**Background**

We clear suspicious objects for airports, rail operators and the police, and we build and repair our own field equipment. We need a six-wheeled bomb disposal robot with an arm and gripper, so that nobody walks up to the object. The operator works by radio, out of sight.

**Goals**

- On level ground, lift 30 kg at 1,200 mm ahead of the front wheels, and 15 kg at 1,500 mm to the side of the centreline.
- Grip objects up to 300 mm wide.
- Drive at 8 km/h, climb short ramps of 25°, and keep all six wheels on ground that varies by 80 mm in height from wheel to wheel.
- Work for four hours at an average draw of 450 W.
- Show the operator the way ahead, the way back and the grasp.

**Constraints**

- Pass through openings 1,000 mm wide. The vehicle may be 1,500 mm long over its wheels, with the arm folded above it, and weigh 360 kg, which is what our van's ramp carries.
- Run on 48 V, to suit our chargers. One person changes the battery on site without tools.
- Work in rain and dust.
- A stop control on the robot takes the torque off every drive and holds wheels and arm where they are.
- Our accessories clamp to MIL-STD-1913 rails, 21.2 mm wide. Our electrically operated tools connect on the arm, and their lines stay dead until armed at the robot.
- We build 20 a year in our own machine and sheet-metal shop, at no more than €100,000 each in parts and labour. There is no money for moulds or dies, and two fitters do all the assembly.

## Design

**What the brief asks of the machine**

The hard case is 30 kg far out in front. At 1,200 mm ahead of the wheels it pulls with 30 × 1.405 = 42 kg·m about the front axle. Operators will also stretch the arm fully, so the joints are sized for 30 kg there. The side lift sets the suspension, and 20 robots a year set the processes.

**1. Six wheels that stay down without springs**

Six wheels on a rigid frame would lift off uneven ground. Sprung wheels would let the hull lean whenever the arm swings out. So the rear and middle wheels of each side share a free rocker, and the front pair sits on an axle that rolls about a lengthwise pivot. The hull rests on three pivots.

- With 80 mm between wheels, the axle needs at most 2 × asin(80/710) = 13° and has 15°. A rocker needs at most 15°, with the hull's own pitch counted in, and has 20°.
- A free front axle gives no support sideways. A toothed 20 mm pin therefore locks it, with a tooth every 2°. A spring pushes the pin in, so it can wait for a gap. A switch reports the axle locked only when the pin is home.

Tyres of 410 mm at a pitch of 470 mm make 1,350 mm. The track of 710 mm and 170 mm tyres make 880 mm.

**2. A motor in every wheel**

Chains from motors in the hull would have to cross the swinging pivots and would take the battery's room. Each wheel instead has its own 400 W gearmotor, 45:1, partly inside the rim. The hub runs in two 32008 tapered roller bearings. These carry the robot, and the motor shaft passes torque only.

**3. The battery as counterweight**

The 21 kg pack lies about 460 mm behind the middle axle. There it adds 21 × 0.46 = 10 kg·m against tipping, compared with a pack in the middle. It slides out rearward as a drawer. Two toggle latches hold it, and two spring catches stop it 200 mm out. 48 V × 42 Ah = 2,016 Wh lasts 4.5 hours at 450 W.

**4. An arm that folds over its own wheels**

The links are 670 and 990 mm, and the upper one telescopes by 500 mm. A fixed upper arm of 1,490 mm would reach as far, but with the lower arm laid back its wrist axis would stand about 360 mm beyond the front tyres. The telescope brings it back above them, about 140 mm behind their front edge. The lower arm is an open trough 96 mm wide inside, and the 90 mm elbow housing sits in it.

The sliding tube is 64.5 mm across with a 4.75 mm wall. At the mouth of the outer tube the load and the arm's own weight bend it with about 550 Nm. On 11,000 mm³, with the keyway cut, that is 50 MPa, about a fifth of the 240 MPa at which 6061-T6 yields.

**5. Torque, joint by joint**

At full stretch the load alone takes 30 × 9.81 × 2.685 = 790 Nm at the shoulder. The arm's own weight adds about 700 Nm, an estimate until it is weighed. The elbow's need is only 8% below its reducer's rating, so it has to be worked out again with the true weights before the reducer is ordered.

| Axis | Needs | Motor gives | Reducer or structure |
|---|---|---|---|
| Wheel | 45 Nm average at 25° | 1.27 × 45 × 0.92 = 53 Nm | 120 Nm peak |
| Turret | about 220 Nm on a 10° slope | 0.64 × 900 × 0.71 = 409 Nm | clutch slips at 450 Nm when new |
| Shoulder | 1,490 Nm | 1.59 × 1,807 × 0.74 = 2,126 Nm | 1,650 Nm, 2,500 peak |
| Elbow | 970 Nm | 1.27 × 1,224 × 0.74 = 1,150 Nm | 1,050 Nm, 1,600 peak |
| Telescope | about 1,800 N of guide drag | 2,500 N | 16x5 ball screw |
| Wrist | 180 Nm | 0.24 × 1,892 × 0.65 = 295 Nm | 280 Nm, 430 peak |
| Roll | 44 Nm, load 150 mm off axis | 0.14 × 566 × 0.7 = 55 Nm | 50 Nm through the gearhead |

Shoulder, elbow and wrist share one layout. A motor drives a belt, then a slip clutch, then a flat reducer on the left; a hollow trunnion on the right carries the cables. The clutch protects the reducer when the arm hits something. Four spring pins carry the torque at each reducer flange. At the elbow's output that is 1,600 / (4 × 0.042) = 9.5 kN a pin.

**6. A grip that holds without power**

Parallel links of 195 mm open the jaws to 360 mm. A Tr14x3 screw moves a double rack between two pinions. The screw locks itself, so a power cut doesn't drop the object. A friction grip should hold twice the load. 30 kg weighs 294 N, so at a friction of 0.3 each jaw needs 2 × 294 / (2 × 0.3) = 980 N; with 600 N the two would hold only 360 N. The 80 W motor and its 100:1 gear give 0.255 × 100 × 0.77 = 19.6 Nm at the screw. That makes 16.1 kN at the rack and 1,000 N at each jaw, and the jaws take 20 s from shut to wide open. Gripping presses the screw forward into its collar; if its M10 end bore all of this, that would be 280 MPa. The teeth alone bend the finger pins with about 330 MPa, at which 304 could yield, so finger and jaw pins are tempered 420 stainless steel. A 20 kN load washer at the screw's front end measures the grip.

**7. Stop, tools and cables**

- The stop button opens two contactors in series and a wired line to every gearmotor. The motors lose torque and their spring brakes close, while the cameras, their pan and tilt servos and the axle lock's actuator stay on.
- The tool lines are shorted at rest. They need the key's armed position and a closed stop circuit.
- One trunk of 14 cores climbs through the turret axis, beside the shoulder motor's own eight wires. The trunk crosses shoulder and elbow as a flat spiral, so it bends there and hardly twists. In the telescope it is a coiled cable on three rods. A slip ring serves the gripper.
- Fixed cameras look ahead, back, out from the turret and along the gripper. A zoom camera stands on a mast.

**Making 20 a year without moulds**

The cost limit rules out cast arms and moulded covers, and it favours repeated parts: six equal wheel drives, three equal pivots and four equal node boards.

- **Hull and axle box:** 5052 sheet, laser-cut, folded and welded. The hull's folded halves are 6 mm thick with 10 mm inside bends.
- **Arm beams, fork cheeks, wrist body and the turret's side covers:** 6061 milled from plate or block, with corners rounded for the cutter. The turret's cheeks are laser-cut from 6061, and their seats and holes are milled.
- **Rims:** 5052 spun to one section at two depths. They bolt together around the tyre.
- **Pivot shafts and wheel hubs:** turned from 42CrMo4.
- **Gears:** hobbed from 42CrMo4, and the jaw rack milled. The turret gear, jaw rack and jaw pinions are hardened.
- **Gripper plates and links:** 7075, laser-cut, with the pivot holes reamed.
- **Telescope:** drawn 6061 tube. The outer tube's bore is honed, and the sliding tube is ground on its outside.
- **Bought:** motors, reducers, bearings, battery, tyres, cameras, radio and latches.

**Assembly and service**

1. Weld the hull; fit the axle lock and the electronics.
2. Fit the rockers and the front axle with their bench-built wheel drives.
3. Build the deck with slewing ring, clutch and turret motor, and bolt it on with six M10 screws.
4. Fit the turret body and right cheek, bring the arm, and close the left cheek.
5. Add wrist, gripper and mast, then the covers, the battery and the wheels.

A hatch behind the turret reaches the fuses and the main board. A wheel comes off with six screws. The front part of the left elbow housing comes off by itself, so the telescope lifts out while the arm stays on the robot.

**Check against the brief**

| Target | Verdict |
|---|---|
| 30 kg at 1,200 mm ahead | To be tested. This is 1,735 mm from the turret axis; the estimate allows 2,000 |
| 15 kg at 1,500 mm aside | To be tested. The estimate allows 1,900 mm with the axle locked |
| Objects 300 mm wide | Met, 360 mm; that the grip holds twice the weight of 30 kg isn't shown yet, as 1,000 N is only 2% above the need and rests on assumed friction in the screw. The jaw force has to be measured, and the hold tested on dirty surfaces |
| 8 km/h | Met, 10 km/h at 130 rpm |
| 25° ramps | To be tested. The rear wheels carry more than the average and may pass their rating for the climb; how long their motors stand that must be worked out first |
| 80 mm ground | Met, 13° of 15° at the axle and 15° of 20° at the rockers |
| Four hours at 450 W | Met, 4.5 hours with a new battery; once it holds less than 90% of its capacity, it must be replaced |
| Views ahead, back and of the grasp | Met, but one picture at a time, as the cameras share one video line; the radio link to an operator out of sight is to be tested |
| 1,000 mm opening, 1,500 mm length | Met, 880 and 1,350 mm |
| 360 kg | Met, 320 kg |
| 48 V, battery change without tools | 48 V met. Battery change missed: the drawer is a lift of about 24 kg, too much for one person from shin height. Before release two drawers of about 12 kg must replace it, at the cost of a second socket and a guard against one pack charging the other |
| Rain and dust | To be tested; openings have gaskets or sealant, shafts have seals |
| Stop control | Missed for the camera servos and the axle lock's actuator, which stay live; before release the stop button must cut their motor supply too, which takes another core up the mast, on a fuse apart from the main board's, and loads its contact more. To be tested for wheels, arm and gripper |
| Rails, tool lines | Rails met, 21.2 mm wide with 5.3 mm slots every 10 mm; tool lines to be tested |
| €100,000 | Not costed. Served by repeated parts and by having no moulds or dies. Before release the parts need quotes and the hours a count, which must also show whether two fitters can assemble 20 a year |

**Weak spots**

- Astern the hull tips soonest: the estimate allows about 1,200 mm from the turret axis with 30 kg. The controller stops any arm move that leaves less than 3° before tipping; this is to be proved with weights on a slope.
- Turning on the spot on asphalt takes about 84 Nm at the middle wheels, above their rating, so it is for seconds only.
- The arm's brakes sit ahead of belt and clutch. This lets the clutch slip, but a broken belt would leave the joint without its brake. Before release a second spring brake must sit on each belt's driven pulley, ahead of the clutch so that this can still slip, and close when the belt fails; the room for it and a sensor for the telescope's belt have to be worked out.
- The shoulder and elbow reducers and the jaw drive are rated high for their size, and a supplier has to confirm them.
- At full stroke only 137 mm of the sliding tube is guided, which causes the drag.
- None of the changes due before release is in the model yet: it still has the single battery drawer and a stop button that leaves the camera servos and the axle lock's actuator live, and it lacks the second belt brakes and the sensor for the telescope's belt.

design.py (build123d, millimetres) builds the pieces and their assembly, and ends with product, the parts list, where each made piece names the folder of its shop programs. Part 1 of 7:

FILE: design.py
"""Six-wheeled bomb disposal robot with a telescopic arm. +y is forward, +x the robot's right."""

import functools
import math
from collections import defaultdict
from contextlib import contextmanager

from build123d import *


def ring(d, count, start=0, at=(0, 0)):
    """Points spread evenly on a circle of diameter d."""
    return [polar(d / 2, start + 360 * k / count, at) for k in range(count)]


def polar(r, angle, at=(0, 0)):
    return (at[0] + r * math.cos(math.radians(angle)), at[1] + r * math.sin(math.radians(angle)))


def grid(first, second, at=(0, 0)):
    return [(at[0] + a, at[1] + b) for a in first for b in second]


def both(a):
    return (-a, a)


LEFT, RIGHT = SIDES = (-1, 1)

TURRET_ANGLE = -2
SHOULDER_ANGLE = 154  # lower arm, from straight ahead over the top
UPPER_ARM_ANGLE = -1  # above level
EXTENSION = 450
WRIST_ANGLE = -8
JAW_ANGLE = 18  # links, from parallel

# Screws: pitch, clearance hole, counterbore
PITCH = {3: 0.5, 4: 0.7, 5: 0.8, 6: 1, 8: 1.25, 10: 1.5, 12: 1.75, 16: 2}
CLEARANCE = {3: 3.4, 4: 4.5, 5: 5.5, 6: 6.6, 8: 9, 10: 11}
COUNTERBORE = {3: 6.5, 4: 8, 5: 10, 6: 11, 8: 15, 10: 18}
SLIP = 0.06  # off a spigot's diameter
RUN = 0.08  # off a journal's diameter
TIGHT = 0.02  # interference of a bearing's ring
PUSH = 0.02  # off a journal that slides into its bearing by hand, and floats there
GRIND = 0.5  # stock on a diameter that is ground
REAMER_RUN_OUT = 0.8

# Wheels; the z of a wheel's pieces runs outward from the face that carries its drive
TYRE_D, TYRE_W, TYRE_PITCHES = 410, 170, 22
AXLE_Z, WHEEL_STEP, DRIVE_X = TYRE_D / 2, 470, 255
TYRE_MID, BEAD_D = 100, 198.5  # the beads are stretched onto their seats
RIM_SEAT_D, RIM_FLANGE_D, RIM_T, RIM_HOLE_D = 203, 236, 4, 160  # 8 inch bead seat
RIM_INNER, RIM_OUTER, RIM_CORNER = 110, 30, 4
VALVE_Z = 11.5  # opens between the rim's joint and the outer bead
RIM_JOINT, HUB_FACE, CENTRE_FACE = 140, 155, 167
RIM_SCREWS, HUB_SCREWS = ring(176, 12, 15), ring(62, 6)
HUB_D, HUB_FLANGE_D, HUB_SEAL_D, HUB_CAP_D, HUB_CAP_W = 40, 82, 48, 30, 8
TAPER_D, TAPER_W, TAPER_AT = 68, 19, (76, 103)  # 32008 bearings
DRIVE_FLANGE_D, DRIVE_SPIGOT_D, DRIVE_SCREWS = 144, 112, ring(129, 8, 22.5)
WHEEL_MOTOR_AT, WHEEL_MOTOR_SCREWS = 62, ring(93, 4, 45)

# Suspension
PIVOT_Z, PIVOT_D, PIVOT_BORE = 235, 50, 25
PIVOT_BODY_D, PIVOT_SEAT_D, PIVOT_FLANGE, PIVOT_DEEP, BUSH_FLANGE = 76, 58, 10, 50, 3
PIVOT_END_PLAY, PIVOT_SEAL_CORD = 0.4, 4  # the widths that set the play stray by 0.35 at worst; across it the seal is squeezed by 15 to 25%
PIVOT_HOUSING_SCREWS, PIVOT_SCREWS = ring(94, 6, 30), ring(70, 6, 30)
ROCKER_Y, ROCKER_SWING, ROCKER_IN, ROCKER_OUT, ROCKER_BOSS = -WHEEL_STEP / 2, 20, 183, 245, 14
ROCKER_END_R, ROCKER_TOP_R, ROCKER_WALL = 86, 76, 5
ROCKER_SCREWS = [(0, PIVOT_Z + 69), (0, 126), *grid(both(120), (126, 294)), *grid(both(314), (AXLE_Z,)), *grid(both(235), (126, 284))]
STOP_SPAN, STOP_X, STOP_Z, BUFFER_Z = 82, 208, 384, 341.3
AXLE_ROLL, AXLE_X, AXLE_REAR, AXLE_FRONT, AXLE_TOP, AXLE_LOW, AXLE_CHIN = 15, 215, 348, 590, 325, 120, 156
AXLE_SIDE_T, AXLE_REAR_T, AXLE_TOP_T, AXLE_BELLY_T, AXLE_KNEE = 12, 15, 8, 5, 535
AXLE_COVER_SCREWS = [*grid((-180, -60, 60, 180), (307, 173)), *grid(both(192), (240,))]
LOCK_AT, LOCK_D, LOCK_GAP, LOCK_SCREWS, LOCK_KEY_Z = (-110, PIVOT_Z), 20, 3, ring(48, 4, 45), 14
SERRATION, SERRATION_GRIP, SECTOR, SECTOR_T, SECTOR_SCREWS = 2, 2.4, (-14, 22, -61, 61, 9.5), 8, grid((4,), both(52))  # a tooth every 2 degrees of the axle's roll
SERRATION_GAP, SERRATION_SPAN = 1.12, (84, 138)  # degrees of each pitch that are cut away, and between which radii
LOCK_PIN_REAR, LOCK_PIN_TIP, LOCK_GUIDE_L, LOCK_NOSE, LOCK_SEAL_D, LOCK_SEAL_W, LOCK_SWITCH_Z = 3.5, 59, 34, 21, 26, 4, 26
LOCK_ROD_D, LOCK_ROD_IN, LOCK_CROSS_PIN_Z, LOCK_YIELD, LOCK_SPRING_L = 12, 16, 10, 3, 22
ROLL_STOP_R, ROLL_STOP_D = 130, 20

# Hull
HULL_X, HULL_T, HULL_BEND, HULL_FRONT, HULL_REAR = 170, 6, 10, 335, -610
FLOOR_Z, RIM_Z, DECK_LOW, DECK_Z = 155, 468, 472, 484
GASKET_W, GASKET_T, REBATE, DECK_GASKET_T = 6, 4, 2.7, 6  # metal meets metal when the foam is squeezed by a third
INSIDE_X, INSIDE_Z = HULL_X - HULL_T, FLOOR_Z + HULL_T
FRONT_T, REAR_T, BULKHEAD_Y = 15, 12, -306
DECK_BOLTS = grid(both(184), (277, -16, -572))
TOOL_BOSS_AT, CHOPPER_Y, CHOPPER_LOW, CHOPPER_T = (-560, 400), -104, 310, 16
CHOPPER_SCREWS = grid((CHOPPER_Y,), (393, 425))
FRONT_PLUGS, VENT_Z, CHARGE_CAP_AT = grid(both(109), (418,)), 372, (-62, 408)
FRONT_CAMERA_Z, EYE_BOLTS, CLEVIS_X, CLEVIS_Z, CLEVIS_W = 436, grid(both(146), (402,)), 140, 478, 35
CAMERA_COLLAR_SCREWS = ring(43, 4, 45)
CAMERA_BARREL, CAMERA_FLAT, CAMERA_FLAT_Z = 24, 11, 8  # a set screw on the barrel's flat holds each fixed camera upright
CAMERA_SEAL_D, CAMERA_SEAL_W, SEAL_LEAD, SEAL_LEAD_ANGLE = CAMERA_BARREL + 3.25, 2.6, 1.5, 20  # lead-in to ISO 3601-2
PANEL_T, PANEL_SCREWS = 4, [*grid((-95, -32, 32, 95), (192,)), *grid(both(95), (222,)), (0, 265), *grid(both(108), (422,))]
HANDLE_X, HANDLE_Z, HANDLE_OUT, HANDLE_D, HANDLE_BEND = 95, 382, 45, 10, 16
LATCH_Z, LATCH_PIVOT, LATCH_SCREWS = 350, (182, -632), grid((-594, -579), (340, 360))
TRAY_Z, TRAY_T, TRAY_X, PACK_FRONT, SOCKET_Z = 175, 3, 146, -312, 260
PACK_TOP, KEEPERS, KEEPER_SCREWS = 440, grid(both(120), (-450,)), grid((0,), both(90))
BATTERY_BAY, AXLE_WINDOW, HATCH = (*both(TRAY_X + 4), TRAY_Z - 2, 448, 4), (-180, 180, 185, 295, 12), (-58, 58, -160, -45, 12)  # sides and corner radius
HATCH_T, HATCH_REBATE, HATCH_LEDGE, HATCH_SCREWS = 3, 2, 17, [*grid(both(45), (-171, -34)), *grid(both(69), (-102,))]  # behind the turret and between the rails
SLIDE_X, SLIDE_SCREWS = 138, grid((0,), (-570, -450, -330))
SOCKET_SCREWS, SOCKET_STUDS, BULKHEAD_TAB = grid(both(32), (SOCKET_Z,)), grid(both(11), (SOCKET_Z,)), (60, 100)
CATCH_Y, CATCH_ROOT, CATCH_TAIL = HULL_REAR + REAR_T + 200, PACK_FRONT - 20, 60  # the drawer stops 200 out
CATCH_W, CATCH_PRESS, CATCH_SCREWS = 30, 7, grid((PACK_FRONT - 11,), both(8))
SHELF_Z, SHELF_T, SHELF_MOUNTS = 176, 4, grid(both(135), (-170, 70))
MAIN_BOARD, MAIN_BOARD_AT, MAIN_BOARD_SCREWS = (200, 120), (0, -5), grid((-94, 0, 94), both(54))
CONTACTORS, FUSE_AT, CONVERTER_AT = [(30, -152), (98, -152)], (-38, -152), (-86, -124)
FOOT_SCREWS, CONTACTOR_H, FUSE_H, CONVERTER_H = grid((0,), both(36)), 40, 36, 30
NODE_BOARD, NODE_SCREWS, BOARD_T = (80, 56), grid(both(18), both(24)), 1.6
MAIN_SOCKETS = {
    "battery": ("J1", -30, -50), "ground": ("J2", 16, -50), "drive supply": ("J3", 72, -50), "converter": ("J4", -68, -49),
    "first coil": ("J5", 34, -52), "second coil": ("J6", 54, -52), "switches": ("J7", -85, 16),
    "left rear wheel": ("J8", -85, -30), "left middle wheel": ("J9", -85, -8), "right rear wheel": ("J10", 85, -30), "right middle wheel": ("J11", 85, -8),
    "left front wheel": ("J12", -42, 49), "right front wheel": ("J13", -17, 49), "turret motor": ("J14", 85, 14), "arm": ("J15", 22, 49),
    "front camera": ("J16", -70, 52), "axle lock": ("J17", -85, 35), "turret encoder": ("J18", 74, 52), "rear camera": ("J19", 85, 36),
    "left deck socket": ("J20", -30, -28), "right deck socket": ("J21", 30, -28), "chopper": ("J22", -10, -34), "shoulder motor": ("J23", 50, 49),
}
NODE_SOCKETS = {"in": ("J1", -40, -11), "out": ("J2", 40, 0), "motor": ("J3", -40, 13), "a": ("J4", 0, 22), "b": ("J5", 0, -22), "c": ("J6", 31, 21), "tool": ("J7", 31, -21)}

# Deck fittings
RAIL_X, RAIL_FRONT, RAIL_LENGTH, RAIL_H = 86, -110, 490, 9.4
RAIL_SLOT, RAIL_PITCH, RAIL_SLOT_DEEP = 5.3, 10, 3  # MIL-STD-1913
RAIL_SECTION = [(7.8, 0), (7.8, 3.2), (10.6, 6), (10.6, 6.6), (7.8, RAIL_H)]  # MIL-STD-1913
RAIL_SCREWS = grid((0,), (-25, -165, -325, -465))
MOUNT_Y, MOUNT_X, CLAMP_TOP, MOUNT_TOP, MOUNT_T = (-205, -375), 104, 512, 565, 3
MOUNT_SCREWS, MOUNT_CHEEK_SCREWS = grid(both(62), MOUNT_Y), grid(both(32), (551,), (sum(MOUNT_Y) / 2, 0))
REAR_CAMERA_Y, REAR_CAMERA_Z, REAR_CAMERA_SCREWS = -580, 520, grid(both(36), (-555, -590))
STOP_BUTTON_AT, KEY_SWITCH_AT, SWITCH_PLATE_SCREWS = (-134, -138), (-134, -190), grid((-156, -112), (-114, -212))
DECK_SOCKETS = grid(both(30), (-135,))

# Turret; its y runs from its own axis
TURRET_Y, TURRET_LOW, TURRET_SHELF_Z, TURRET_FRONT, TURRET_REAR, TURRET_BOX_Z, TURRET_BOX_FRONT = 140, 497, 517, 153, -160, 572, 62
CHEEK_IN, CHEEK_OUT, COVER_OUT, DRUM_R, TURRET_STEP_Z, COVER_SCOOP_Z = 108, 123, 200, 88, 626, 600
SHOULDER_AT, COVER_BEAD, COVER_FACET, COVER_RIDGES = (72, 696), 12, 20, (-70, 47)
SLEW_D, SLEW_SPLIT, SLEW_BORE, SLEW_W, SLEW_SCREWS = 274, 212, 140, 30, ring(250, 16, 11.25)
SLEW_HUB_D, SLEW_SEAL_D, TURRET_SCREWS = 190, 210, ring(166, 8, 22.5)
SLEW_MODULE, SLEW_TEETH, SLEW_PINION_TEETH, SLEW_GEAR_W, SLEW_GEAR_BORE, SLEW_GEAR_Z = 2, 100, 20, 16, 168, 422
SLEW_LINING_D, SLEW_LINING_T, SLEW_CLUTCH_SCREWS = 194, 2, ring(153, 8)
# Eight stacks of seven discs, squeezed by 1.75 under shoulder screws that are tightened home, press with 8.4 kN:
# the gear slips at 450 Nm, at 410 after 0.2 of wear and at 310 after 0.6
SLEW_DISC_T, SLEW_DISC_FREE, SLEW_DISC_H, SLEW_DISCS, SLEW_SHOULDER = 1, 1.5, 1.25, 7, 30
SLEW_SPRING_SEAT = SLEW_GEAR_W + 2 * SLEW_LINING_T + SLEW_DISCS * SLEW_DISC_H - SLEW_SHOULDER
SLEW_MOTOR_X = SLEW_MODULE * (SLEW_TEETH + SLEW_PINION_TEETH) / 2
SLEW_PLATE_Z, SLEW_PLATE_T, SLEW_POSTS = 385, 10, grid(both(136), both(70))
SLEW_DOWELS, SLEW_CLUTCH_DOWELS, POST_SPIGOT_D = ring(250, 2), ring(153, 2, 22.5), 16  # they fix the centres of ring and pinion, and drive the clutch's pressure plate
SUPPORT_FLANGE, SUPPORT_H, NEEDLE_D, NEEDLE_W = 6, 25, 32, 16  # HK2516
CHEEK_SCREWS = [*grid((-70, 40), (512, 558)), (95, 507), (140, 507)]
CHEEK_DOWELS = grid((-48, 66, 118), (507,))  # they line the cheeks' bores up and take the shoulder's torque
TURRET_LID_SCREWS = grid(both(102), (-154, -90, -26))
SHOULDER_MOTOR_AT, TURRET_PORT_AT = (-117, 537), (-15, 538)
COVER_SCREWS = [polar(78, 35, SHOULDER_AT), polar(78, 140, SHOULDER_AT), (142, 590), (142, 526), (-149, 508), (-149, 614)]
FRONT_STRIP_X = 149
FRONT_STRIP_SCREWS = grid(both(19), (510, 545, 578), (FRONT_STRIP_X, 0))
TURRET_CAMERA_Y, TURRET_CAMERA_Z, TURRET_CAMERA_SCREWS = 100, 548, grid(both(20), (112,))
TURRET_CAMERA_FACE = TURRET_CAMERA_Y + 28
ANTENNA_X, ANTENNA_SCREWS = 166, grid((0,), both(32))
ANTENNA_HOLE_D, ANTENNA_SPOT_D, ANTENNA_SPOT_DEEP = 12, 14, 41  # under the antenna's foot, from its top
RADIO_AT, RADIO_SCREWS, TURRET_NODE_AT = (82, 572), grid((0,), both(48)), (-15, 628)

# Belt drives and slip clutches
BELT_PITCH, BELT_W, SMALL_TEETH, LARGE_TEETH = 5, 15, 20, 44  # HTD 5M
TAKE_UP = 1.5  # each belt's motor slides this far both ways: 3 of belt to fit it slack, 3 to tension it
MOTOR_SLIDE_T, MOTOR_SLIDE_SUNK, MOTOR_SLIDE_SCREWS = 3, 2.5, grid((33,), both(7))
SHAFT_D, HEAVY_SHAFT_D, KEY_W = 12, 19, 4
KEYWAYS, NECKS = {SHAFT_D: (KEY_W, 7.8), HEAVY_SHAFT_D: (6, 12.3)}, {SHAFT_D: 15, HEAVY_SHAFT_D: 25}  # width and top to DIN 6885
CLUTCH_D, CLUTCH_BORE, CLUTCH_FLATS, LINING_T = 50, 25, 23, 1.5
# Thickness, free height and squeeze for 1370, 1070 and 370 N. The thin two work on the flat of their curve, and lose under 4% to 0.2 of wear
CLUTCH_SPRINGS = {"Shoulder": (1.25, 2.85, 0.85), "Elbow": (1.1, 2.65, 1.2), "Wrist": (0.8, 2.1, 1.1)}
SPIGOT_D, PILOT_D = 56, 30
TRUNNION_D, TRUNNION_BORE, BALL_D, BALL_W, ENCODER_AT = 40, 28, 62, 12, 15  # 6908 bearings
REEL_D, REEL_T, REEL_AT, REEL_SCREWS, REEL_TIE_R, SPIRAL_R = 84, 2, 24, ring(34, 2), 25, 58  # the trunk's spirals at shoulder and elbow
ENCODER_RING_D, READER_SCREWS, RING_SCREW_ANGLE = 54, grid((36,), both(9)), 180
LARGE_MOTOR, SMALL_MOTOR = dict(pilot=32, m=5, screws=ring(50, 4)), dict(pilot=22, m=4, screws=ring(35, 4, 45))
HEAVY_MOTOR = dict(pilot=50, m=6, screws=ring(65, 4, 45))
MOTOR_SIZES = {"Turret": (80, 165), "Shoulder": (62, 170), "Elbow": (72, 104), "Telescope": (42, 130), "Wrist": (42, 112), "Roll": (42, 132), "Jaw": (66, 60)}
# Four heavy spring pins in each flange give to the 0.1 by which a bought hole circle strays, and pass the peak torque without the screws' friction:
# at the elbow each takes 9.5 kN of the 35 that shear it, and presses on the wall with 120 MPa
SHOULDER_GEAR = dict(d=166, length=50, wall=CHEEK_OUT - CHEEK_IN, m=8, case=ring(132, 12, 15), out_m=10, out=ring(110, 8, 22.5), dowel=10, case_dowels=ring(132, 4), out_dowels=ring(110, 4))
ELBOW_GEAR = dict(d=148, length=48, wall=10, m=8, case=ring(114, 8, 22.5), out_m=8, out=ring(84, 8, 22.5), dowel=10, case_dowels=ring(114, 4), out_dowels=ring(84, 4))
WRIST_GEAR = dict(d=124, length=42, wall=7, m=6, case=ring(92, 8, 22.5), out_m=6, out=ring(70, 8, 22.5), dowel=6, case_dowels=ring(92, 4), out_dowels=ring(70, 4))

# Lower arm; its y runs from the shoulder to the elbow, and its floor lies toward +z
LOWER_ARM, BEAM_IN, BEAM_WEB, BEAM_OUT, BEAM_HALF, BEAM_POCKET, BEAM_CHAMFER = 670, 48, 58, 85, 70, 38, 14
ELBOW_R, CAP_D, CAP_H, DRUM_RING_W = 80, 156, 13, 22
DRUM_POCKET_D, ELBOW_POCKET_D = 155, 134
DRUM_SCREWS, CAP_SCREWS = ring(165.5, 4, 45), ring(145, 6)
ARM_COVER_HALF, ARM_COVER_T, ARM_COVER_SCREWS = 52, 2.5, grid(range(155, 540, 95), both(45))
LAP_T, SHOULDER_LAP, ELBOW_LAP = 4, (62, 163, *both(ARM_COVER_HALF), 6.5), (527, 618, *both(ARM_COVER_HALF), 6.5)
FLOOR_T, FLOOR_X, FLOOR_SPAN, FLOOR_NOTCH, FLOOR_SCREWS = 6, 64, (66, 590), 430, grid(both(56), range(105, 570, 115))
BRIDGE_SCREWS = [polar(68, a) for a in (75, 120, 165)]
ELBOW_MOTOR_Y, CROSS_TUBE_D, CROSS_TUBE_WALL, CONDUIT_Y, CONDUIT_D, ARM_NODE_Y = 250, 80, 2, 310, 18, 430
ARM_PANEL_Y, ARM_PANEL_POSTS, ARM_PANEL_SCREWS, ARM_EARTH_AT = 505, grid((12,), both(14)), grid((-8,), both(26)), (-22, 0)

# Upper arm; its y runs from the elbow to the wrist
UPPER_ARM, STROKE, TUBE_Z = 990, 500, 32
HOUSING_X, HOUSING_REAR, HOUSING_FRONT, HOUSING_LOW, HOUSING_TOP, HOUSING_CHAMFER = 45, -78, 290, -78, 86, 22
HOUSING_TOP_SCREWS, HOUSING_LOW_SCREWS = grid(range(95, 280, 45), (78,)), [*grid((135, 205, 275), (-70,)), *ring(184, 4, 45)]
# With the elbow open, the hatch lays the telescope's belt and its tensioning screws bare; ahead of the split the left half comes off, and the telescope with its drive lifts out
HOUSING_SPLIT, BELT_WINDOW, BELT_HATCH, BELT_HATCH_T, BELT_HATCH_SCREWS = 81, (78.5, 98, -46, 46, 9.5), (71, 102, -58, 58, 4.5), 4, grid((91,), both(52))
ELBOW_DISC_D, ELBOW_DISC_SCREWS = 134, ring(120, 6)
BOX_REAR, BOX_TOP, BOX_LOW, BOX_BEVEL, BOX_SCREWS = -134, 115, -74, 2.5, grid(both(38), (-45, 56))
BOX_FRONT, BOX_PLATE_SCREWS = HOUSING_REAR - 5, grid(both(38), (86,))
BOX_FLOOR, BOX_NODE_Z, BOX_SOCKETS = BOX_REAR + 10, 28, grid(both(20), (100,))
OUTER_TUBE_D, OUTER_TUBE_WALL, INNER_TUBE_D, INNER_TUBE_WALL = 80, 3.75, 64.5, 4.75  # honed to H8 from tube 80x4, and ground to h8 from 65x5
TUBE_REAR, TUBE_MOUTH, INNER_TUBE_LENGTH, REAR_GUIDE_L = 116, 750, 682, 40
# The key's flank bears on 76 x 2.3: 9 MPa at the roll drive's 50 Nm, and 47 when the turret's clutch slips against a hanging gripper
TUBE_KEY_Y, TUBE_KEY_L, TUBE_KEY_W, TUBE_KEY_LOW, TUBE_KEY_TOP = 703, 82, 12, 29.3, 39.5
KEY_COVER_SCREWS = grid(both(12.5), (668, 704))  # under the tube
COLLAR_D, COLLAR_Y, COLLAR_SCREW_Y, COLLAR_SCREW_ANGLES, TUBE_BED_SCREWS = 88, 716, 732, (0, 180, 270), grid((160, 215, 270), (TUBE_Z,))
NUT_AT, NUT_CARRIER_L, SCREW_LEAD, TRUNK_PIPE_X, TRUNK_PIPE_D, TRUNK_PIPE_WALL = 38, 16, 5, 21.2, 10, 0.5
COIL_CABLE_D, COIL_TURNS, COIL_LEAD, ANCHOR_T = 7.4, 8, 18, 12  # the coil closes to 95 with its ends, and spans 98 to 598, so it always pulls
COIL_ROD_D, COIL_ROD_SEAT, COIL_RODS = 3, 8, ring(32, 3, 60)  # between rods and bore no turn of the coil can pass another
NUT_THREAD, RETAINER_T, RETAINER_SCREWS, REAR_GUIDE_ROWS = 26, 3, ring(38, 4, 45), (10, 30)
STEADY_AT, STEADY_T = TUBE_REAR + NUT_AT + NUT_CARRIER_L + STROKE + 2, 16
SCREW_PLATE_Y, SCREW_PLATE_X, SCREW_PLATE_SCREWS, TELESCOPE_MOTOR_Z = 100, 34, grid((108,), (-52, 8)), -38
MAST_Y, MAST_FOOT_SCREWS, MICROPHONE_Y = 252, grid(both(11), both(16)), 207
CABLE_GUIDE_Y, CABLE_GUIDE_Z, CABLE_GUIDE_D, GUIDE_FOOT_SCREWS, CABLE_CLAMP_SCREWS = 100, 28, 42, grid(both(14), both(26)), [(0, 14), *grid(both(10), (-10,))]
MAST_CABLES = {"mast": (3.2, 2.6), "microphone": (2.7, -2.6)}  # diameter, and place beside the middle of gland and guide

# Mast and main camera
KNUCKLE_D, KNUCKLE_W, LUG_T, MAST_D, MAST_WALL = 44, 34, 20, 28, 3
KNUCKLE_AT, MAST_LENGTH, MAST_LEAN, MAST_SUNK = (135, 190), 238, 11, 10
INDEX_R, INDEX_STEP = 16, 30  # two dowels lock each knuckle; with its knob undone it is set over, to 90 degrees each way
PAN_BASE_Z, POT_D, POT_FLANGE_D, POT_H, POT_SCREWS = 44, 76, 98, 52, ring(87, 4, 45)
SERVO_SCREWS, SERVO_OUT_SCREWS, SERVO_SOCKET = ring(52, 4), ring(26, 4, 45), 24
YOKE_T, YOKE_X, YOKE_BEND, YOKE_PORT_Z, TILT_Z = 6, 68, 10, 58, 115
CAMERA_W, CAMERA_REAR, CAMERA_SEAM, CAMERA_FRONT, CAMERA_SCREWS = 84, -65, 35, 65, grid(both(36), both(36))
LAMPS, ZOOM_SCREWS, BEZEL_SIDE_SCREWS = grid(both(22), both(22)), grid((0,), (-35, 15)), grid((52,), both(16))

# Fork; its y runs from the wrist axis
FORK_REAR, BRIDGE_FRONT, FORK_LOW, FORK_TOP, FORK_R = -230, -140, -15, 90, 62
FORK_IN, FORK_WEB, FORK_OUT, FORK_COVER_T, FORK_BLOCK_X, TUBE_SEAT = 59, 66, 92, 4, 120, 38
PITCH_MOTOR_AT, FORK_PORT_AT, FORK_NODE_AT = (-168, 17), (-168, 62), (-90, 44)
FORK_SCREWS = grid((-213, -198), (2, 73))
FORK_COVER_SCREWS = [*grid((-225, -175, -98, -49, 24), (85,)), *grid((-225, -160), (-10,)), *[polar(57, angle) for angle in (40, -25, -80, -130)]]  # the lower ones stand clear of the belt
FORK_POSTS, FORK_EARTH_AT, KNOB_SCREWS = grid((-205,), (12, 31)), (-214, 50), ring(52, 3)
FORK_BLOCK_Y, FORK_SOCKET_AT, FORK_FOOT_AT = -178, (-107, 46), (74, -160)
FORK_FRONT, FORK_GUARD_X, FORK_GUARD_SCREWS = 48, 76, grid(both(6), (54, 72))

# Wrist and gripper; their y runs from the wrist axis
ROLL_Z, WRIST_X, WRIST_REAR, WRIST_FRONT, WRIST_LOW, WRIST_TOP = -20, 57, -66, 112, -82, 80
ROLL_PLATE_T, NOSE_FRONT, ROLL_RING_D, ROLL_RING_W = 8, 148, 96, 12
ROLL_MODULE, ROLL_TEETH, ROLL_PINION_TEETH, ROLL_GEAR_Y, ROLL_GEAR_W = 1.5, 69, 19, 122, 12
ROLL_MOTOR_ANGLE = 14 * 360 / ROLL_TEETH  # the motor lies right of the middle, beside the reducer
ROLL_MOTOR_AT = polar(ROLL_MODULE * (ROLL_TEETH + ROLL_PINION_TEETH) / 2, ROLL_MOTOR_ANGLE, (0, ROLL_Z))
NOSE_D, NOSE_FLANGE, NOSE_SCREWS, NOSE_DOWELS = 113.5, 6, [*grid(both(46), (-70, 68)), *grid(both(50), (24,))], grid(both(50), (44,))
SHIELD_D, SHIELD_T, SHIELD_SCREWS = 148, 3, [polar(68.5, a) for a in range(-117, 118, 26)]
ROLL_RING_SCREWS, FLANGE_SCREWS = ring(83, 8, 22.5), ring(50, 4, 45)  # bolt circle of ISO 9409-1-50-4-M6
SLIP_RING_SCREWS, JAW_FUSE_AT = ring(35, 3, 90), (-10, 88, -76)
WRIST_DISC_D, WRIST_DISC_SCREWS = 110, ring(99, 6, 30)
TAIL_D, TAIL_H, TAIL_SCREWS = 104, 42, ring(93, 3, 90)
NECK_Y, NECK_L, NECK_D, NECK_BORE, NECK_SCREW_Y = 161, 47, 86, 78, 201
CORE_Z, CORE_FRONT, JAW_MOTOR_Y, GRIP_PLATE_T, CORE_BLOCK_X, CORE_BLOCK_Z = 24, 254, 248, 6, 31, 38
INNER_PIVOT, OUTER_PIVOT, LINK, LINK_W, LINK_T, LINK_Z, PIN_D = (42, 290), (72, 269), 195, 20, 8, 15.5, 10
JAW_OPENING, JAW_LENGTH, PAD_T, PAD_SCREWS = 360, 132, 8, (40, 95)
JAW_MODULE, JAW_TEETH, JAW_GEAR_Z, JAW_HUB_D = 2.5, 20, 12, 36  # 1000 N on a jaw stress the hardened teeth to 410 MPa at the root, 1230 on the flank
JAW_GEAR_R, RACK_PITCH = JAW_MODULE * JAW_TEETH / 2, math.pi * JAW_MODULE
RACK_X, RACK_GAPS = INNER_PIVOT[0] - JAW_GEAR_R, [k * RACK_PITCH for k in range(-4, 2)]  # from the pivots, with the jaws shut
JAW_SCREW_D, JAW_LEAD, JAW_NUT_THREAD, JAW_CASE_Z, JAW_CASE_SCREWS = 14, 3, 20, 15.2, grid((26.5,), (260, 328))  # Tr14x3 locks itself
JAW_SQUARE, SOCKET_SHAFT_D, SENSOR_SOCKETS = 8, 19, grid(both(8), (234,))
THRUST_D, THRUST_BORE, THRUST_W, LOAD_WASHER_W = 28, 15, 4, 5  # AXK 1528 between its two washers
RIBS, RIB_W, RIB_T, PAD_W = (20, 56, 68, 80, 112, 124), 5.4, 3, 38
PINION_DOWELS = ring(24, 2)
PALM_Y, PALM_T, PALM_X, PALM_DOWELS = 335, 25, 27, grid(both(13), (353,))
GROMMET_AT, GROMMET_D = (0, PALM_Y - 19), 9
GRIP_PLATE_SCREWS = [*grid(both(40), (224, 246)), *grid(both(20), (PALM_Y + 7,))]
HOOD_SCREWS, HOOD_TOP, HOOD_FRONT, GRIP_CAMERA_Z = [*grid(both(41), (272,)), *grid(both(22), (316,))], 74, 362, 48
HOOD_LID_T, HOOD_PAD_H, HOOD_LID_SCREWS = 2, 10, grid(both(32), (232, 267))


# ---------------------------------------------------------------- Sketches and features

CUT, KEEP = Mode.SUBTRACT, Mode.INTERSECT
X, Y, Z = Vector(1, 0, 0), Vector(0, 1, 0), Vector(0, 0, 1)
BUILDING = []


def piece(make):
    """Builds a piece once and keeps its table of holes, keyways and teeth with it. With blank=True these are suppressed."""

    @functools.cache
    @functools.wraps(make)
    def built(*variant, blank=False):
        BUILDING.append({"blank": blank, "table": []})
        part = make(*variant)
        part.table = BUILDING.pop()["table"]
        return part

    return built


def tabled(**feature):
    """Notes a feature in the piece's table, and says whether it is to be cut."""
    BUILDING[-1]["table"].append(feature)
    return not BUILDING[-1]["blank"]


def outline(*corners):
    """A polygon; a corner's third number is its radius."""
    with BuildSketch() as sketch:
        Polygon(*[c[:2] for c in corners], align=None)
        for a, b, radius in (c for c in corners if len(c) == 3):
            fillet(sketch.vertices().sort_by_distance((a, b, 0))[0], radius)
    return sketch.sketch


def symmetric(*half):
    """An outline from its right half."""
    return outline(*half, *[(-c[0], *c[1:]) for c in reversed(half)])


def rect(a0, a1, b0, b1, radius=0):
    return outline(*[(*c, radius) if radius else c for c in ((a0, b0), (a1, b0), (a1, b1), (a0, b1))])


def discs(d, *points):
    with BuildSketch() as sketch:
        with Locations(*(points or [(0, 0)])):
            Circle(d / 2)
    return sketch.sketch


def square(flats):
    return outline(*ring(flats * math.sqrt(2), 4))


def hexagon(flats):
    return outline(*ring(flats / math.cos(math.pi / 6), 6))


def wrap(*circles):
    """The outline of a band drawn anticlockwise round circles (a, b, radius)."""
    normals = [math.degrees(math.atan2(q[1] - p[1], q[0] - p[0]) - math.acos((p[2] - q[2]) / math.dist(p[:2], q[:2]))) for p, q in zip(circles, circles[1:] + circles[:1])]
    with BuildSketch() as sketch:
        with BuildLine():
            for k, (p, q) in enumerate(zip(circles, circles[1:] + circles[:1])):
                CenterArc(p[:2], p[2], normals[k - 1], (normals[k] - normals[k - 1]) % 360)
                Line(polar(p[2], normals[k], p), polar(q[2], normals[k], q))
        make_face()
    return sketch.sketch


def take_up_slot(d, at=(0, 0)):
    return wrap(*[(*end, d / 2) for end in grid(both(TAKE_UP), (0,), at)])


def heading(start, end):
    return math.degrees(math.atan2(end[1] - start[1], end[0] - start[0]))


def blended(shape, radius, near=None, count=1):
    """A sketch with its sharp corners rounded: all of them, or the count that lie nearest to a point."""
    face = shape.faces()[0]
    sharp = []
    for vertex in face.vertices():
        ways = [edge.tangent_at(end) for edge in face.edges() for end in (0, 1) if (edge.position_at(end) - Vector(vertex)).length < 1e-4]
        if len(ways) == 2 and abs(ways[0].dot(ways[1])) < 0.999:
            sharp.append(vertex)
    return Sketch([face.fillet_2d(radius, ShapeList(sharp).sort_by_distance((*near, 0))[:count] if near else sharp)])


def along_x(x0, x1, sketch, mode=Mode.ADD):
    """Extrudes a sketch drawn in (y, z)."""
    extrude(Plane.YZ.offset(min(x0, x1)) * sketch, abs(x1 - x0), dir=X, mode=mode)


def along_y(y0, y1, sketch, mode=Mode.ADD):
    """Extrudes a sketch drawn in (x, z)."""
    extrude(Plane.XZ.offset(-min(y0, y1)) * sketch, abs(y1 - y0), dir=Y, mode=mode)


def along_z(z0, z1, sketch, mode=Mode.ADD):
    """Extrudes a sketch drawn in (x, y)."""
    extrude(Plane.XY.offset(min(z0, z1)) * sketch, abs(z1 - z0), dir=Z, mode=mode)


def on_x(x, points, out=1):
    """Places on a face across x, their z pointing out of it; likewise on_y and on_z."""
    return [Location(Plane((x, a, b), x_dir=Y, z_dir=X * out)) for a, b in points]


def on_y(y, points, out=1):
    return [Location(Plane((a, y, b), x_dir=X, z_dir=Y * out)) for a, b in points]


def on_z(z, points=((0, 0),), out=1):
    return [Location(Plane((a, b, z), x_dir=X, z_dir=Z * out)) for a, b in points]


def on_round(d, z, angles):
    """Places on a cylinder about z, pointing outward."""
    return [Rot(0, 0, a) * on_x(d / 2, [(0, z)])[0] for a in angles]


def shifted(points, by):
    return [(a + by[0], b + by[1]) for a, b in points]


def steps(start, *lands):
    """Points (diameter, z) of a stepped round: from z = start, each land's diameter and where it ends."""
    ends = [start, *[z for _, z in lands]]
    return [p for (d, z), before in zip(lands, ends) for p in ((d, before), (d, z))]


def turned(outside, inside=None, edge=0.5, at=Location()):
    """Revolves a profile of (diameter, z) about z, with a lead-in chamfer on each square outer corner; a third number rounds a corner."""
    inside = inside or [(0, outside[0][1]), (0, outside[-1][1])]
    loop, corners = [(p[0] / 2, *p[1:]) for p in [*outside, *reversed(inside)]], []
    for before, here, after in zip(loop[-1:] + loop, loop, loop[1:] + loop[:1]):
        corner = Vector(here[:2])
        a, b = corner - Vector(before[:2]), Vector(after[:2]) - corner
        if edge and len(here) == 2 and here[0] and abs(a.dot(b)) < 1e-6 and a.cross(b).Z > 0 and min(a.length, b.length) > 2.4 * edge:
            corners += [tuple(corner - a.normalized() * edge)[:2], tuple(corner + b.normalized() * edge)[:2]]
        else:
            corners.append(here)
    revolve(at * (Plane.XZ * outline(*corners)), Axis.Z.located(at))


def holes(places, section, **feature):
    """Cuts a hole of a section (diameter, depth) at each place."""
    corners = [(0, 0, 0), *[(d / 2, 0, -deep) for d, deep in section], (0, 0, -section[-1][1])]
    tool = Solid.revolve(Face(Wire.make_polygon(corners)), 360, Axis.Z)
    if places and all([tabled(at=tuple(p.position), along=tuple(-p.z_axis.direction), **feature) for p in places]):
        add([p * tool for p in places], mode=CUT)


def drilled(places, d, depth, through=True):
    holes(places, steps(0, (d, depth)), kind="drill", d=d, depth=depth, through=through)


def reamed(places, d, depth, through=True):
    lands = [(d, depth)] if through else [(d, depth), (d - 0.1, depth + REAMER_RUN_OUT)]
    holes(places, steps(0, *lands), kind="ream", d=d, depth=depth, through=through)


def cleared(places, m, depth):
    drilled(places, CLEARANCE[m], depth)


def countersunk(places, m, depth, under=0):
    d, head = CLEARANCE[m], 2.24 * m + 2 * under  # ISO 10642
    holes(places, [(head, 0), (d, (head - d) / 2), (d, depth)], kind="drill", d=d, depth=depth, through=True, countersink=head)


def recessed(places, d, depth, wide, sunk, kind="drill"):
    holes(places, steps(0, (wide, sunk), (d, depth)), kind=kind, d=d, depth=depth, through=True, counterbore=(wide, sunk))


def spot_faced(place, d, height):
    """A flat on a slope, for a drill to start on."""
    holes([place * Pos(0, 0, height)], steps(0, (d, height)), kind="spot face", d=d, depth=height)


def counterbored(places, m, depth, sunk):
    recessed(places, CLEARANCE[m], depth, COUNTERBORE[m], sunk)


def tapped(places, m, depth, through=False, pitch=None):
    """Threads at their major diameter; a blind one is drilled two pitches deeper."""
    pitch = pitch or PITCH[m]
    lands = [(m, depth)] if through else [(m, depth), (m - pitch, depth + 2 * pitch)]
    holes(places, steps(0, *lands), kind="tap", d=m, pitch=pitch, depth=depth, through=through)


def bored(places, d, depth, through=True):
    """H7 seats with a lead-in; the blank keeps stock for the boring head."""
    for place in places:
        finished = tabled(kind="bore", at=tuple(place.position), along=tuple(-place.z_axis.direction), d=d, depth=depth, through=through)
        add(place * Pos(0, 0, -depth) * Solid.make_cylinder(d / 2 if finished or d > 100 else d / 2 - 0.2, depth), mode=CUT)
        if finished:
            add(place * Pos(0, 0, -0.5) * Solid.make_cone(d / 2, d / 2 + 0.5, 0.5), mode=CUT)


def threaded(m, z0, z1, pitch=None, male=True):
    """Marks a stretch on the piece's own axis as a thread."""
    tabled(kind="thread", male=male, d=m, pitch=pitch or PITCH[m], at=(0, 0, z0), along=(0, 0, math.copysign(1, z1 - z0)), depth=abs(z1 - z0))


def ground(d, z0, z1, inside=False, at=(0, 0)):
    """A diameter along the piece's own axis that is ground or honed to size; the blank keeps stock on it."""
    return d if tabled(kind="ground", d=d, span=(z0, z1), inside=inside, at=at) else d + (-GRIND if inside else GRIND)


def keyway(z0, z1, shaft=SHAFT_D):
    width, top = KEYWAYS[shaft]
    if tabled(kind="keyway", w=width, to=top, span=(z0, z1)):
        along_z(z0, z1, rect(0, top, -width / 2, width / 2), CUT)


def teeth(module, count, z0, z1, helix=0, backlash=0.15):
    """Cuts involute teeth of 20 degrees into a turned blank; a tooth stands on +x."""
    if not tabled(kind="teeth", module=module, teeth=count, span=(z0, z1), helix=helix, backlash=backlash):
        return
    pitch_r = module * count / 2
    base, root, tip = pitch_r * math.cos(math.radians(20)), pitch_r - 1.25 * module, pitch_r + 1.1 * module

    def half_angle(r):
        rolled = [math.tan(a) - a for a in (math.radians(20), math.acos(min(base / r, 1)))]
        return math.degrees((math.pi * module / 2 - backlash) / (2 * pitch_r) + rolled[0] - rolled[1])

    low, edges = max(base, root), []
    knee, foot = [half_angle(low) + math.degrees(share * module / root) * (root < low) for share in (0.15, 0.5)]  # the fillet under the base circle
    for middle in (360 * k / count for k in range(count)):
        for side in SIDES:
            edges.append(Edge.make_three_point_arc(*[polar(r, middle + side * half_angle(r)) for r in (low, (low + tip) / 2, tip)]))
            if root < low:
                edges.append(Edge.make_three_point_arc(*[polar(r, middle + side * a) for r, a in ((root, foot), (root + 0.17 * module, knee), (low, half_angle(low)))]))
        edges.append(Edge.make_line(*[polar(tip, middle + a) for a in both(half_angle(tip))]))
        edges.append(Edge.make_line(polar(root, middle + foot), polar(root, middle + 360 / count - foot)))
    gaps = Face(Wire.make_circle(tip + 1), [Wire(edges)])
    if helix:
        twist = math.degrees((z1 - z0) * math.tan(math.radians(helix)) / pitch_r)
        add(Pos(0, 0, z0) * Rot(0, 0, -twist / 2) * Solid.extrude_linear_with_rotation(gaps, (0, 0, 0), (0, 0, z1 - z0), twist), mode=CUT, clean=False)
    else:
        along_z(z0, z1, gaps, CUT)


def folded(path, t, radius):
    """The section of a bent sheet: the path is the face on its right, the metal lies to its left."""
    ways = [(Vector(b) - Vector(a)).normalized() for a, b in zip(path, path[1:])]
    right, left = [], []
    for point, a, b in zip(path, ways[:1] + ways, ways + ways[-1:]):
        across = tuple(Vector(point) + Z.cross(a + b) * (t / (1 + a.dot(b))))[:2]
        turn = a.cross(b).Z
        right.append((*point, radius + t * (turn > 0)) if abs(turn) > 1e-6 else point)
        left.append((*across, radius + t * (turn < 0)) if abs(turn) > 1e-6 else across)
    tabled(kind="fold", path=path, t=t, radius=radius)
    return outline(*right, *reversed(left))


def pitch_radius(count):
    return count * BELT_PITCH / (2 * math.pi)


def pulley_rim(count):
    """The outline of an HTD 5M pulley."""
    tip = pitch_radius(count) - 0.57
    with BuildSketch() as rim:
        Circle(tip)
        with PolarLocations(tip + 1, count):
            SlotOverall(6.3, 3.3, mode=CUT)
    return rim.sketch


# ---------------------------------------------------------------- Hull


@piece
def make_hull_half(side):
    with BuildPart() as half:
        along_y(HULL_REAR - 70, HULL_FRONT, folded([(0, FLOOR_Z), (side * HULL_X, FLOOR_Z), (side * HULL_X, RIM_Z)][::side], HULL_T, HULL_BEND))
        # The side ends in two lashing eyes, with room for the battery latch between them
        ears = [(-655, RIM_Z, 20), (-675, 445, 24), (-668, 405, 24), (HULL_REAR, 385, 6), (HULL_REAR, 305, 6), (-666, 275, 22), (-666, 225, 22), (-622, 190, 10), (-622, FLOOR_Z)]
        along_x(-HULL_X, HULL_X, outline((HULL_FRONT, FLOOR_Z), (HULL_FRONT, RIM_Z), *ears) - discs(38, (-643, 436)) - discs(32, (-640, 250)), KEEP)
        along_x(side * INSIDE_X, side * HULL_X, discs(PIVOT_BODY_D + 0.4, (ROCKER_Y, PIVOT_Z)), CUT)
        along_z(FLOOR_Z, INSIDE_Z, rect(side * (BULKHEAD_TAB[0] - 0.15), side * (BULKHEAD_TAB[1] + 0.15), BULKHEAD_Y - 0.15, BULKHEAD_Y + HULL_T + 0.15), CUT)  # welded shut
        cleared(on_x(side * HULL_X, shifted(PIVOT_HOUSING_SCREWS, (ROCKER_Y, PIVOT_Z)), side), 8, HULL_T)
        tapped(on_x(side * HULL_X, LATCH_SCREWS, side), 4, HULL_T, True)
        if side == LEFT:
            countersunk(on_x(-HULL_X, CHOPPER_SCREWS, -1), 5, HULL_T)
        tapped(on_z(FLOOR_Z, [*shifted(SLIDE_SCREWS, (side * SLIDE_X, 0)), *[p for p in SHELF_MOUNTS if p[0] * side > 0]], -1), 4, HULL_T, True)
    return half.part


def hull_section(top):
    return symmetric((INSIDE_X, INSIDE_Z, HULL_BEND), (INSIDE_X, top))


@piece
def make_front_plate():
    with BuildPart() as plate:
        along_y(HULL_FRONT - FRONT_T, HULL_FRONT, hull_section(RIM_Z) - discs(PIVOT_BODY_D + 0.4, (0, PIVOT_Z)) - discs(30.4, LOCK_AT) - discs(26, (0, FRONT_CAMERA_Z)))
        cleared(on_y(HULL_FRONT, shifted(PIVOT_HOUSING_SCREWS, (0, PIVOT_Z))), 8, FRONT_T)
        tapped(on_y(HULL_FRONT, shifted(LOCK_SCREWS, LOCK_AT)), 6, FRONT_T, True)
        tapped(on_y(HULL_FRONT, EYE_BOLTS), 12, FRONT_T, True)
        tapped(on_y(HULL_FRONT, FRONT_PLUGS), 8, FRONT_T, True)
        drilled(on_y(HULL_FRONT, shifted([(0, 0), *ring(16, 6), *ring(32, 12), *ring(48, 18)], (0, VENT_Z))), 3, FRONT_T)
        drilled(on_y(HULL_FRONT, [(ROLL_STOP_R, PIVOT_Z)]), 16.3, FRONT_T)
        tapped(on_y(HULL_FRONT, shifted(CAMERA_COLLAR_SCREWS, (0, FRONT_CAMERA_Z))), 4, FRONT_T, True)
    return plate.part


def around(opening, by=0):
    a0, a1, b0, b1, radius = opening
    return rect(a0 - by, a1 + by, b0 - by, b1 + by, radius + by)


@piece
def make_gasket(opening, t):  # lies in a rebate round the opening, inside the screws
    with BuildPart() as gasket:
        along_z(0, t, around(opening, GASKET_W) - around(opening))
    return gasket.part


@piece
def make_rear_frame():
    with BuildPart() as frame:
        along_y(HULL_REAR, HULL_REAR + REAR_T, hull_section(RIM_Z) - around(BATTERY_BAY))
        along_y(HULL_REAR, HULL_REAR + REBATE, around(BATTERY_BAY, GASKET_W + 0.5), CUT)
    return frame.part


@piece
def make_bulkhead():
    with BuildPart() as wall:
        along_y(BULKHEAD_Y, BULKHEAD_Y + HULL_T, hull_section(330) - rect(-22, 22, SOCKET_Z - 12, SOCKET_Z + 12, 3) - discs(80, *grid(both(100), (245,))))
        for side in SIDES:
            along_y(BULKHEAD_Y, BULKHEAD_Y + HULL_T, rect(*[side * x for x in BULKHEAD_TAB], FLOOR_Z, INSIDE_Z))
        tapped(on_y(BULKHEAD_Y + HULL_T, SOCKET_SCREWS), 4, HULL_T, True)
    return wall.part


@piece
def make_deck_boss():
    reach = DECK_BOLTS[-1][0] - HULL_X
    with BuildPart() as boss:
        along_z(-25, 0, outline((-reach, -26), (13, -14, 14), (13, 14, 14), (-reach, 26)))
        tapped(on_z(0), 10, 25, True)
    return boss.part


@piece
def make_stop_boss():
    with BuildPart() as boss:
        turned(steps(0, (56, 8), (46, 54)), edge=1)
        for side in SIDES:
            along_z(20, 54, rect(-30, 30, side * 15, side * 30), CUT)
        tapped(on_y(15, [(0, STOP_X - HULL_X)]), 12, 30, True)
    return boss.part


@piece
def make_tool_boss():
    with BuildPart() as boss:
        turned(steps(0, (50, 40)), steps(0, (25, 40)), edge=1)
        drilled(on_round(50, 26, (90,)), 8, 16)
    return boss.part


@piece
def make_clevis():
    with BuildPart() as lug:
        along_x(*both(CLEVIS_W / 2), outline((0, -45), (40, -12, 14), (40, 16, 15), (6, 16, 12), (6, RIM_Z - CLEVIS_Z, 3.5), (0, RIM_Z - CLEVIS_Z)))
        along_x(*both(CLEVIS_W / 2 - 10), rect(10, 45, -45, 20), CUT)
        drilled(on_x(CLEVIS_W / 2, [(24, 0)]), 8.5, 10)
        tapped(on_x(-CLEVIS_W / 2, [(24, 0)], -1), 8, 10, True)
    return lug.part


def camera_seat(face, wall, roof):
    """A reamed bore with a recess and lead-in for its O-ring, and the set screw's thread from above; the face's -y is up."""
    mouth, sunk = CAMERA_SEAL_D + 2 * SEAL_LEAD * math.tan(math.radians(SEAL_LEAD_ANGLE)), SEAL_LEAD + CAMERA_SEAL_W
    holes([face], [(mouth, 0), *steps(SEAL_LEAD, (CAMERA_SEAL_D, sunk), (CAMERA_BARREL, wall))],
          kind="ream", d=CAMERA_BARREL, depth=wall, through=True, counterbore=(CAMERA_SEAL_D, sunk), lead_in=(SEAL_LEAD, SEAL_LEAD_ANGLE))
    tapped([face * at for at in on_round(2 * roof, -CAMERA_FLAT_Z, (270,))], 4, roof - CAMERA_FLAT, True)


@piece
def make_camera_collar():
    with BuildPart() as collar:
        turned(steps(0, (56, 18)), edge=1)
        camera_seat(Pos(0, 0, 18), 18, 28)
        counterbored(on_z(18, CAMERA_COLLAR_SCREWS), 4, 18, 4)
    return collar.part


def deck_outline():
    edge, ear = HULL_X + 6, DECK_BOLTS[-1][0] + 14
    ears = [c for y in (-16, 277) for c in ((edge, y - 42, 20), (ear, y - 16, 16), (ear, y + 16, 16), (edge, y + 42, 20))]
    return symmetric((ear, HULL_REAR - 8, 16), (ear, -552, 16), (edge, -520, 20), *ears, (edge, HULL_FRONT + 4, 6))

@piece
def make_deck():
    t = DECK_Z - DECK_LOW
    with BuildPart() as deck:
        along_z(DECK_LOW, DECK_Z, deck_outline() - discs(36, STOP_BUTTON_AT, KEY_SWITCH_AT) - discs(20, (0, REAR_CAMERA_Y + 20)) - around(HATCH))
        along_z(DECK_Z - HATCH_T, DECK_Z, around(HATCH, HATCH_LEDGE), CUT)
        along_z(DECK_Z - HATCH_T - HATCH_REBATE, DECK_Z, around(HATCH, GASKET_W + 0.5), CUT)
        tapped(on_z(DECK_Z - HATCH_T, HATCH_SCREWS), 4, 6)
        tapped(on_z(DECK_LOW, [p for at in KEEPERS for p in shifted(KEEPER_SCREWS, at)], -1), 5, 8.5)
        bored(on_z(DECK_Z, [(0, TURRET_Y)]), SLEW_SEAL_D, t)
        cleared(on_z(DECK_Z, DECK_BOLTS), 10, t)
        countersunk(on_z(DECK_Z, shifted(SLEW_SCREWS, (0, TURRET_Y))), 10, t)
        countersunk(on_z(DECK_Z, shifted(SLEW_POSTS, (0, TURRET_Y))), 8, t)
        bored(on_z(DECK_LOW, shifted(SLEW_POSTS, (0, TURRET_Y)), -1), POST_SPIGOT_D, 3.5, False)
        reamed(on_z(DECK_Z, shifted(SLEW_DOWELS, (0, TURRET_Y))), 10, t)
        cleared(on_z(DECK_Z, REAR_CAMERA_SCREWS), 4, t)
        tapped(on_z(DECK_Z, [*SWITCH_PLATE_SCREWS, *[p for x in both(RAIL_X) for p in shifted(RAIL_SCREWS, (x, RAIL_FRONT))]]), 4, t, True)
    return deck.part


@piece
def make_deck_gasket():
    with BuildPart() as gasket:
        rim = (*both(HULL_X), HULL_REAR, HULL_FRONT, 11)
        along_z(DECK_LOW - DECK_GASKET_T, DECK_LOW, rect(*rim[:4], 2) - around(rim, -9))
    return gasket.part


@piece
def make_deck_hatch():  # flush; gives a hand the way to the fuses, the plugs and the main board
    with BuildPart() as hatch:
        along_z(DECK_Z - HATCH_T, DECK_Z, around(HATCH, HATCH_LEDGE - 0.5) - discs(16.2, *DECK_SOCKETS))
        countersunk(on_z(DECK_Z, HATCH_SCREWS), 4, HATCH_T)
    return hatch.part


@piece
def make_battery_keeper():  # stops the pack from lifting off its slides
    height = DECK_LOW - PACK_TOP - 1
    with BuildPart() as keeper:
        along_z(0, height, rect(-11, 11, -120, 120, 5))
        chamfer(keeper.edges().group_by(Axis.Z)[-1], 3)
        counterbored(on_z(height, KEEPER_SCREWS), 5, height, height - 9)
    return keeper.part


@piece
def make_rail():
    with BuildPart() as rail:
        along_y(-RAIL_LENGTH, 0, symmetric(*RAIL_SECTION))
        with BuildSketch(Plane.XY.offset(RAIL_H)):
            with Locations((0, -RAIL_LENGTH / 2)), GridLocations(0, RAIL_PITCH, 1, RAIL_LENGTH // RAIL_PITCH - 1):
                Rectangle(30, RAIL_SLOT)
        extrude(amount=-RAIL_SLOT_DEEP, mode=CUT)
        counterbored(on_z(RAIL_H, RAIL_SCREWS), 4, RAIL_H, 5.4)
    return rail.part


@piece
def make_mount_beam():
    top = MOUNT_TOP - MOUNT_T
    with BuildPart() as beam:
        along_y(-22, 22, symmetric((MOUNT_X, CLAMP_TOP), (MOUNT_X, 542), (74, 542, 7), (74, top), (50, top), (42, 528, 10)))
        counterbored(on_z(542, grid(both(RAIL_X), (0,))), 6, 542 - CLAMP_TOP, 22)
        tapped(on_z(top, grid(both(MOUNT_SCREWS[-1][0]), (0,))), 5, 12)
    return beam.part


@piece
def make_mount_tray():
    with BuildPart() as tray:
        along_y(MOUNT_Y[1] - 25, MOUNT_Y[0] + 25, folded([(MOUNT_X, 546), (MOUNT_X, MOUNT_TOP), (-MOUNT_X, MOUNT_TOP), (-MOUNT_X, 546)], MOUNT_T, 4))
        cleared(on_z(MOUNT_TOP, MOUNT_SCREWS), 5, MOUNT_T)
        for side in SIDES:
            tapped(on_x(side * MOUNT_X, MOUNT_CHEEK_SCREWS, side), 4, MOUNT_T, True)
    return tray.part


@piece
def make_mount_cheek():  # keeps a load from sliding off the tray
    with BuildPart() as cheek:
        along_x(0, MOUNT_T, rect(MOUNT_Y[1] + 34, MOUNT_Y[0] - 34, 540, MOUNT_TOP + 3, 3))
        cleared(on_x(MOUNT_T, MOUNT_CHEEK_SCREWS), 4, MOUNT_T)
    return cheek.part


@piece
def make_notice_plate():
    with BuildPart() as plate:
        along_z(DECK_Z, DECK_Z + 1, rect(-148, -102, -315, -240, 3))
    return plate.part


REAR_CAMERA_FACE = on_y(REAR_CAMERA_Y - 36, [(0, REAR_CAMERA_Z)], -1)[0] * Rot(0, 0, 180)


@piece
def make_rear_camera_housing():
    face = REAR_CAMERA_FACE.position.Y
    with BuildPart() as housing:
        along_x(-45, 45, outline((-535, DECK_Z), (-552, 548, 10), (face, 548, 8), (face, 498, 6), (face + 16, DECK_Z)))
        along_z(DECK_Z, 540, rect(-28, 28, face + 20, -552, 7), CUT)
        for side in SIDES:
            along_x(side * 43, side * 45, wrap((face + 17, REAR_CAMERA_Z, 13), (-562, REAR_CAMERA_Z - 3, 8)), CUT)
        camera_seat(REAR_CAMERA_FACE, 20, 548 - REAR_CAMERA_Z)
        tapped(on_z(DECK_Z, REAR_CAMERA_SCREWS, -1), 4, 10)
    return housing.part


@piece
def make_switch_plate():
    with BuildPart() as plate:
        along_z(DECK_Z, DECK_Z + 3, rect(-163, -105, -219, -107, 6) - discs(22.4, STOP_BUTTON_AT, KEY_SWITCH_AT))
        cleared(on_z(DECK_Z + 3, SWITCH_PLATE_SCREWS), 4, 3)
    return plate.part


@piece
def make_electronics_shelf():
    top = SHELF_Z + SHELF_T
    with BuildPart() as shelf:
        along_z(SHELF_Z, top, rect(-148, 148, -196, 84, 10))
        cleared(on_z(top, SHELF_MOUNTS), 4, SHELF_T)
        tapped(on_z(top, shifted(MAIN_BOARD_SCREWS, MAIN_BOARD_AT)), 3, SHELF_T, True)
        tapped(on_z(top, [p for at in (*CONTACTORS, FUSE_AT, CONVERTER_AT) for p in shifted(FOOT_SCREWS, at)]), 4, SHELF_T, True)
    return shelf.part


@piece
def make_main_board():
    with BuildPart() as board:
        along_z(0, BOARD_T, rect(*both(MAIN_BOARD[0] / 2), *both(MAIN_BOARD[1] / 2)) - discs(3.2, *MAIN_BOARD_SCREWS))
    return board.part


@piece
def make_node_board():
    with BuildPart() as board:
        along_z(0, BOARD_T, rect(*both(NODE_BOARD[0] / 2), *both(NODE_BOARD[1] / 2)) - discs(3.2, *NODE_SCREWS))
        for name, pegs in (("in", 6.85), ("out", 6.85), ("motor", 2.35)):  # Micro-Fit 3.0 headers
            _, x, y = NODE_SOCKETS[name]
            along_z(0, BOARD_T, discs(3, *grid((x - math.copysign(4.85, x),), both(pegs), (0, y))), CUT)
    return board.part


# ---------------------------------------------------------------- Battery drawer


@piece
def make_battery_panel():
    with BuildPart() as panel:
        along_y(HULL_REAR - PANEL_T, HULL_REAR, rect(*both(INSIDE_X - 2), INSIDE_Z + 2, RIM_Z - 3, 12))
        cleared(on_y(HULL_REAR, PANEL_SCREWS), 5, PANEL_T)
        countersunk(on_y(HULL_REAR, grid(both(HANDLE_X), (HANDLE_Z,))), 5, PANEL_T)
        tapped(on_y(HULL_REAR, [CHARGE_CAP_AT]), 20, PANEL_T, True, 1.5)
    return panel.part


@piece
def make_type_plate():
    with BuildPart() as plate:
        along_y(HULL_REAR - PANEL_T - 1.5, HULL_REAR - PANEL_T, rect(-40, 78, 386, 430, 3))
    return plate.part


@piece
def make_battery_handle():
    with BuildPart() as handle:
        with BuildLine():
            FilletPolyline((-HANDLE_X, 0, 0), (-HANDLE_X, 0, HANDLE_OUT), (HANDLE_X, 0, HANDLE_OUT), (HANDLE_X, 0, 0), radius=HANDLE_BEND)
        with BuildSketch(Plane((-HANDLE_X, 0, 0))):
            Circle(HANDLE_D / 2)
        sweep()
        tapped(on_z(0, grid(both(HANDLE_X), (0,)), -1), 5, 12)
    return handle.part


@piece
def make_battery_tray():
    with BuildPart() as tray:
        along_x(*both(TRAY_X), folded([(HULL_REAR, PACK_TOP), (HULL_REAR, TRAY_Z), (PACK_FRONT, TRAY_Z)], TRAY_T, 4))
        cleared(on_y(HULL_REAR, PANEL_SCREWS, -1), 5, TRAY_T)
        drilled(on_y(HULL_REAR, [CHARGE_CAP_AT], -1), 22, TRAY_T)
    return tray.part
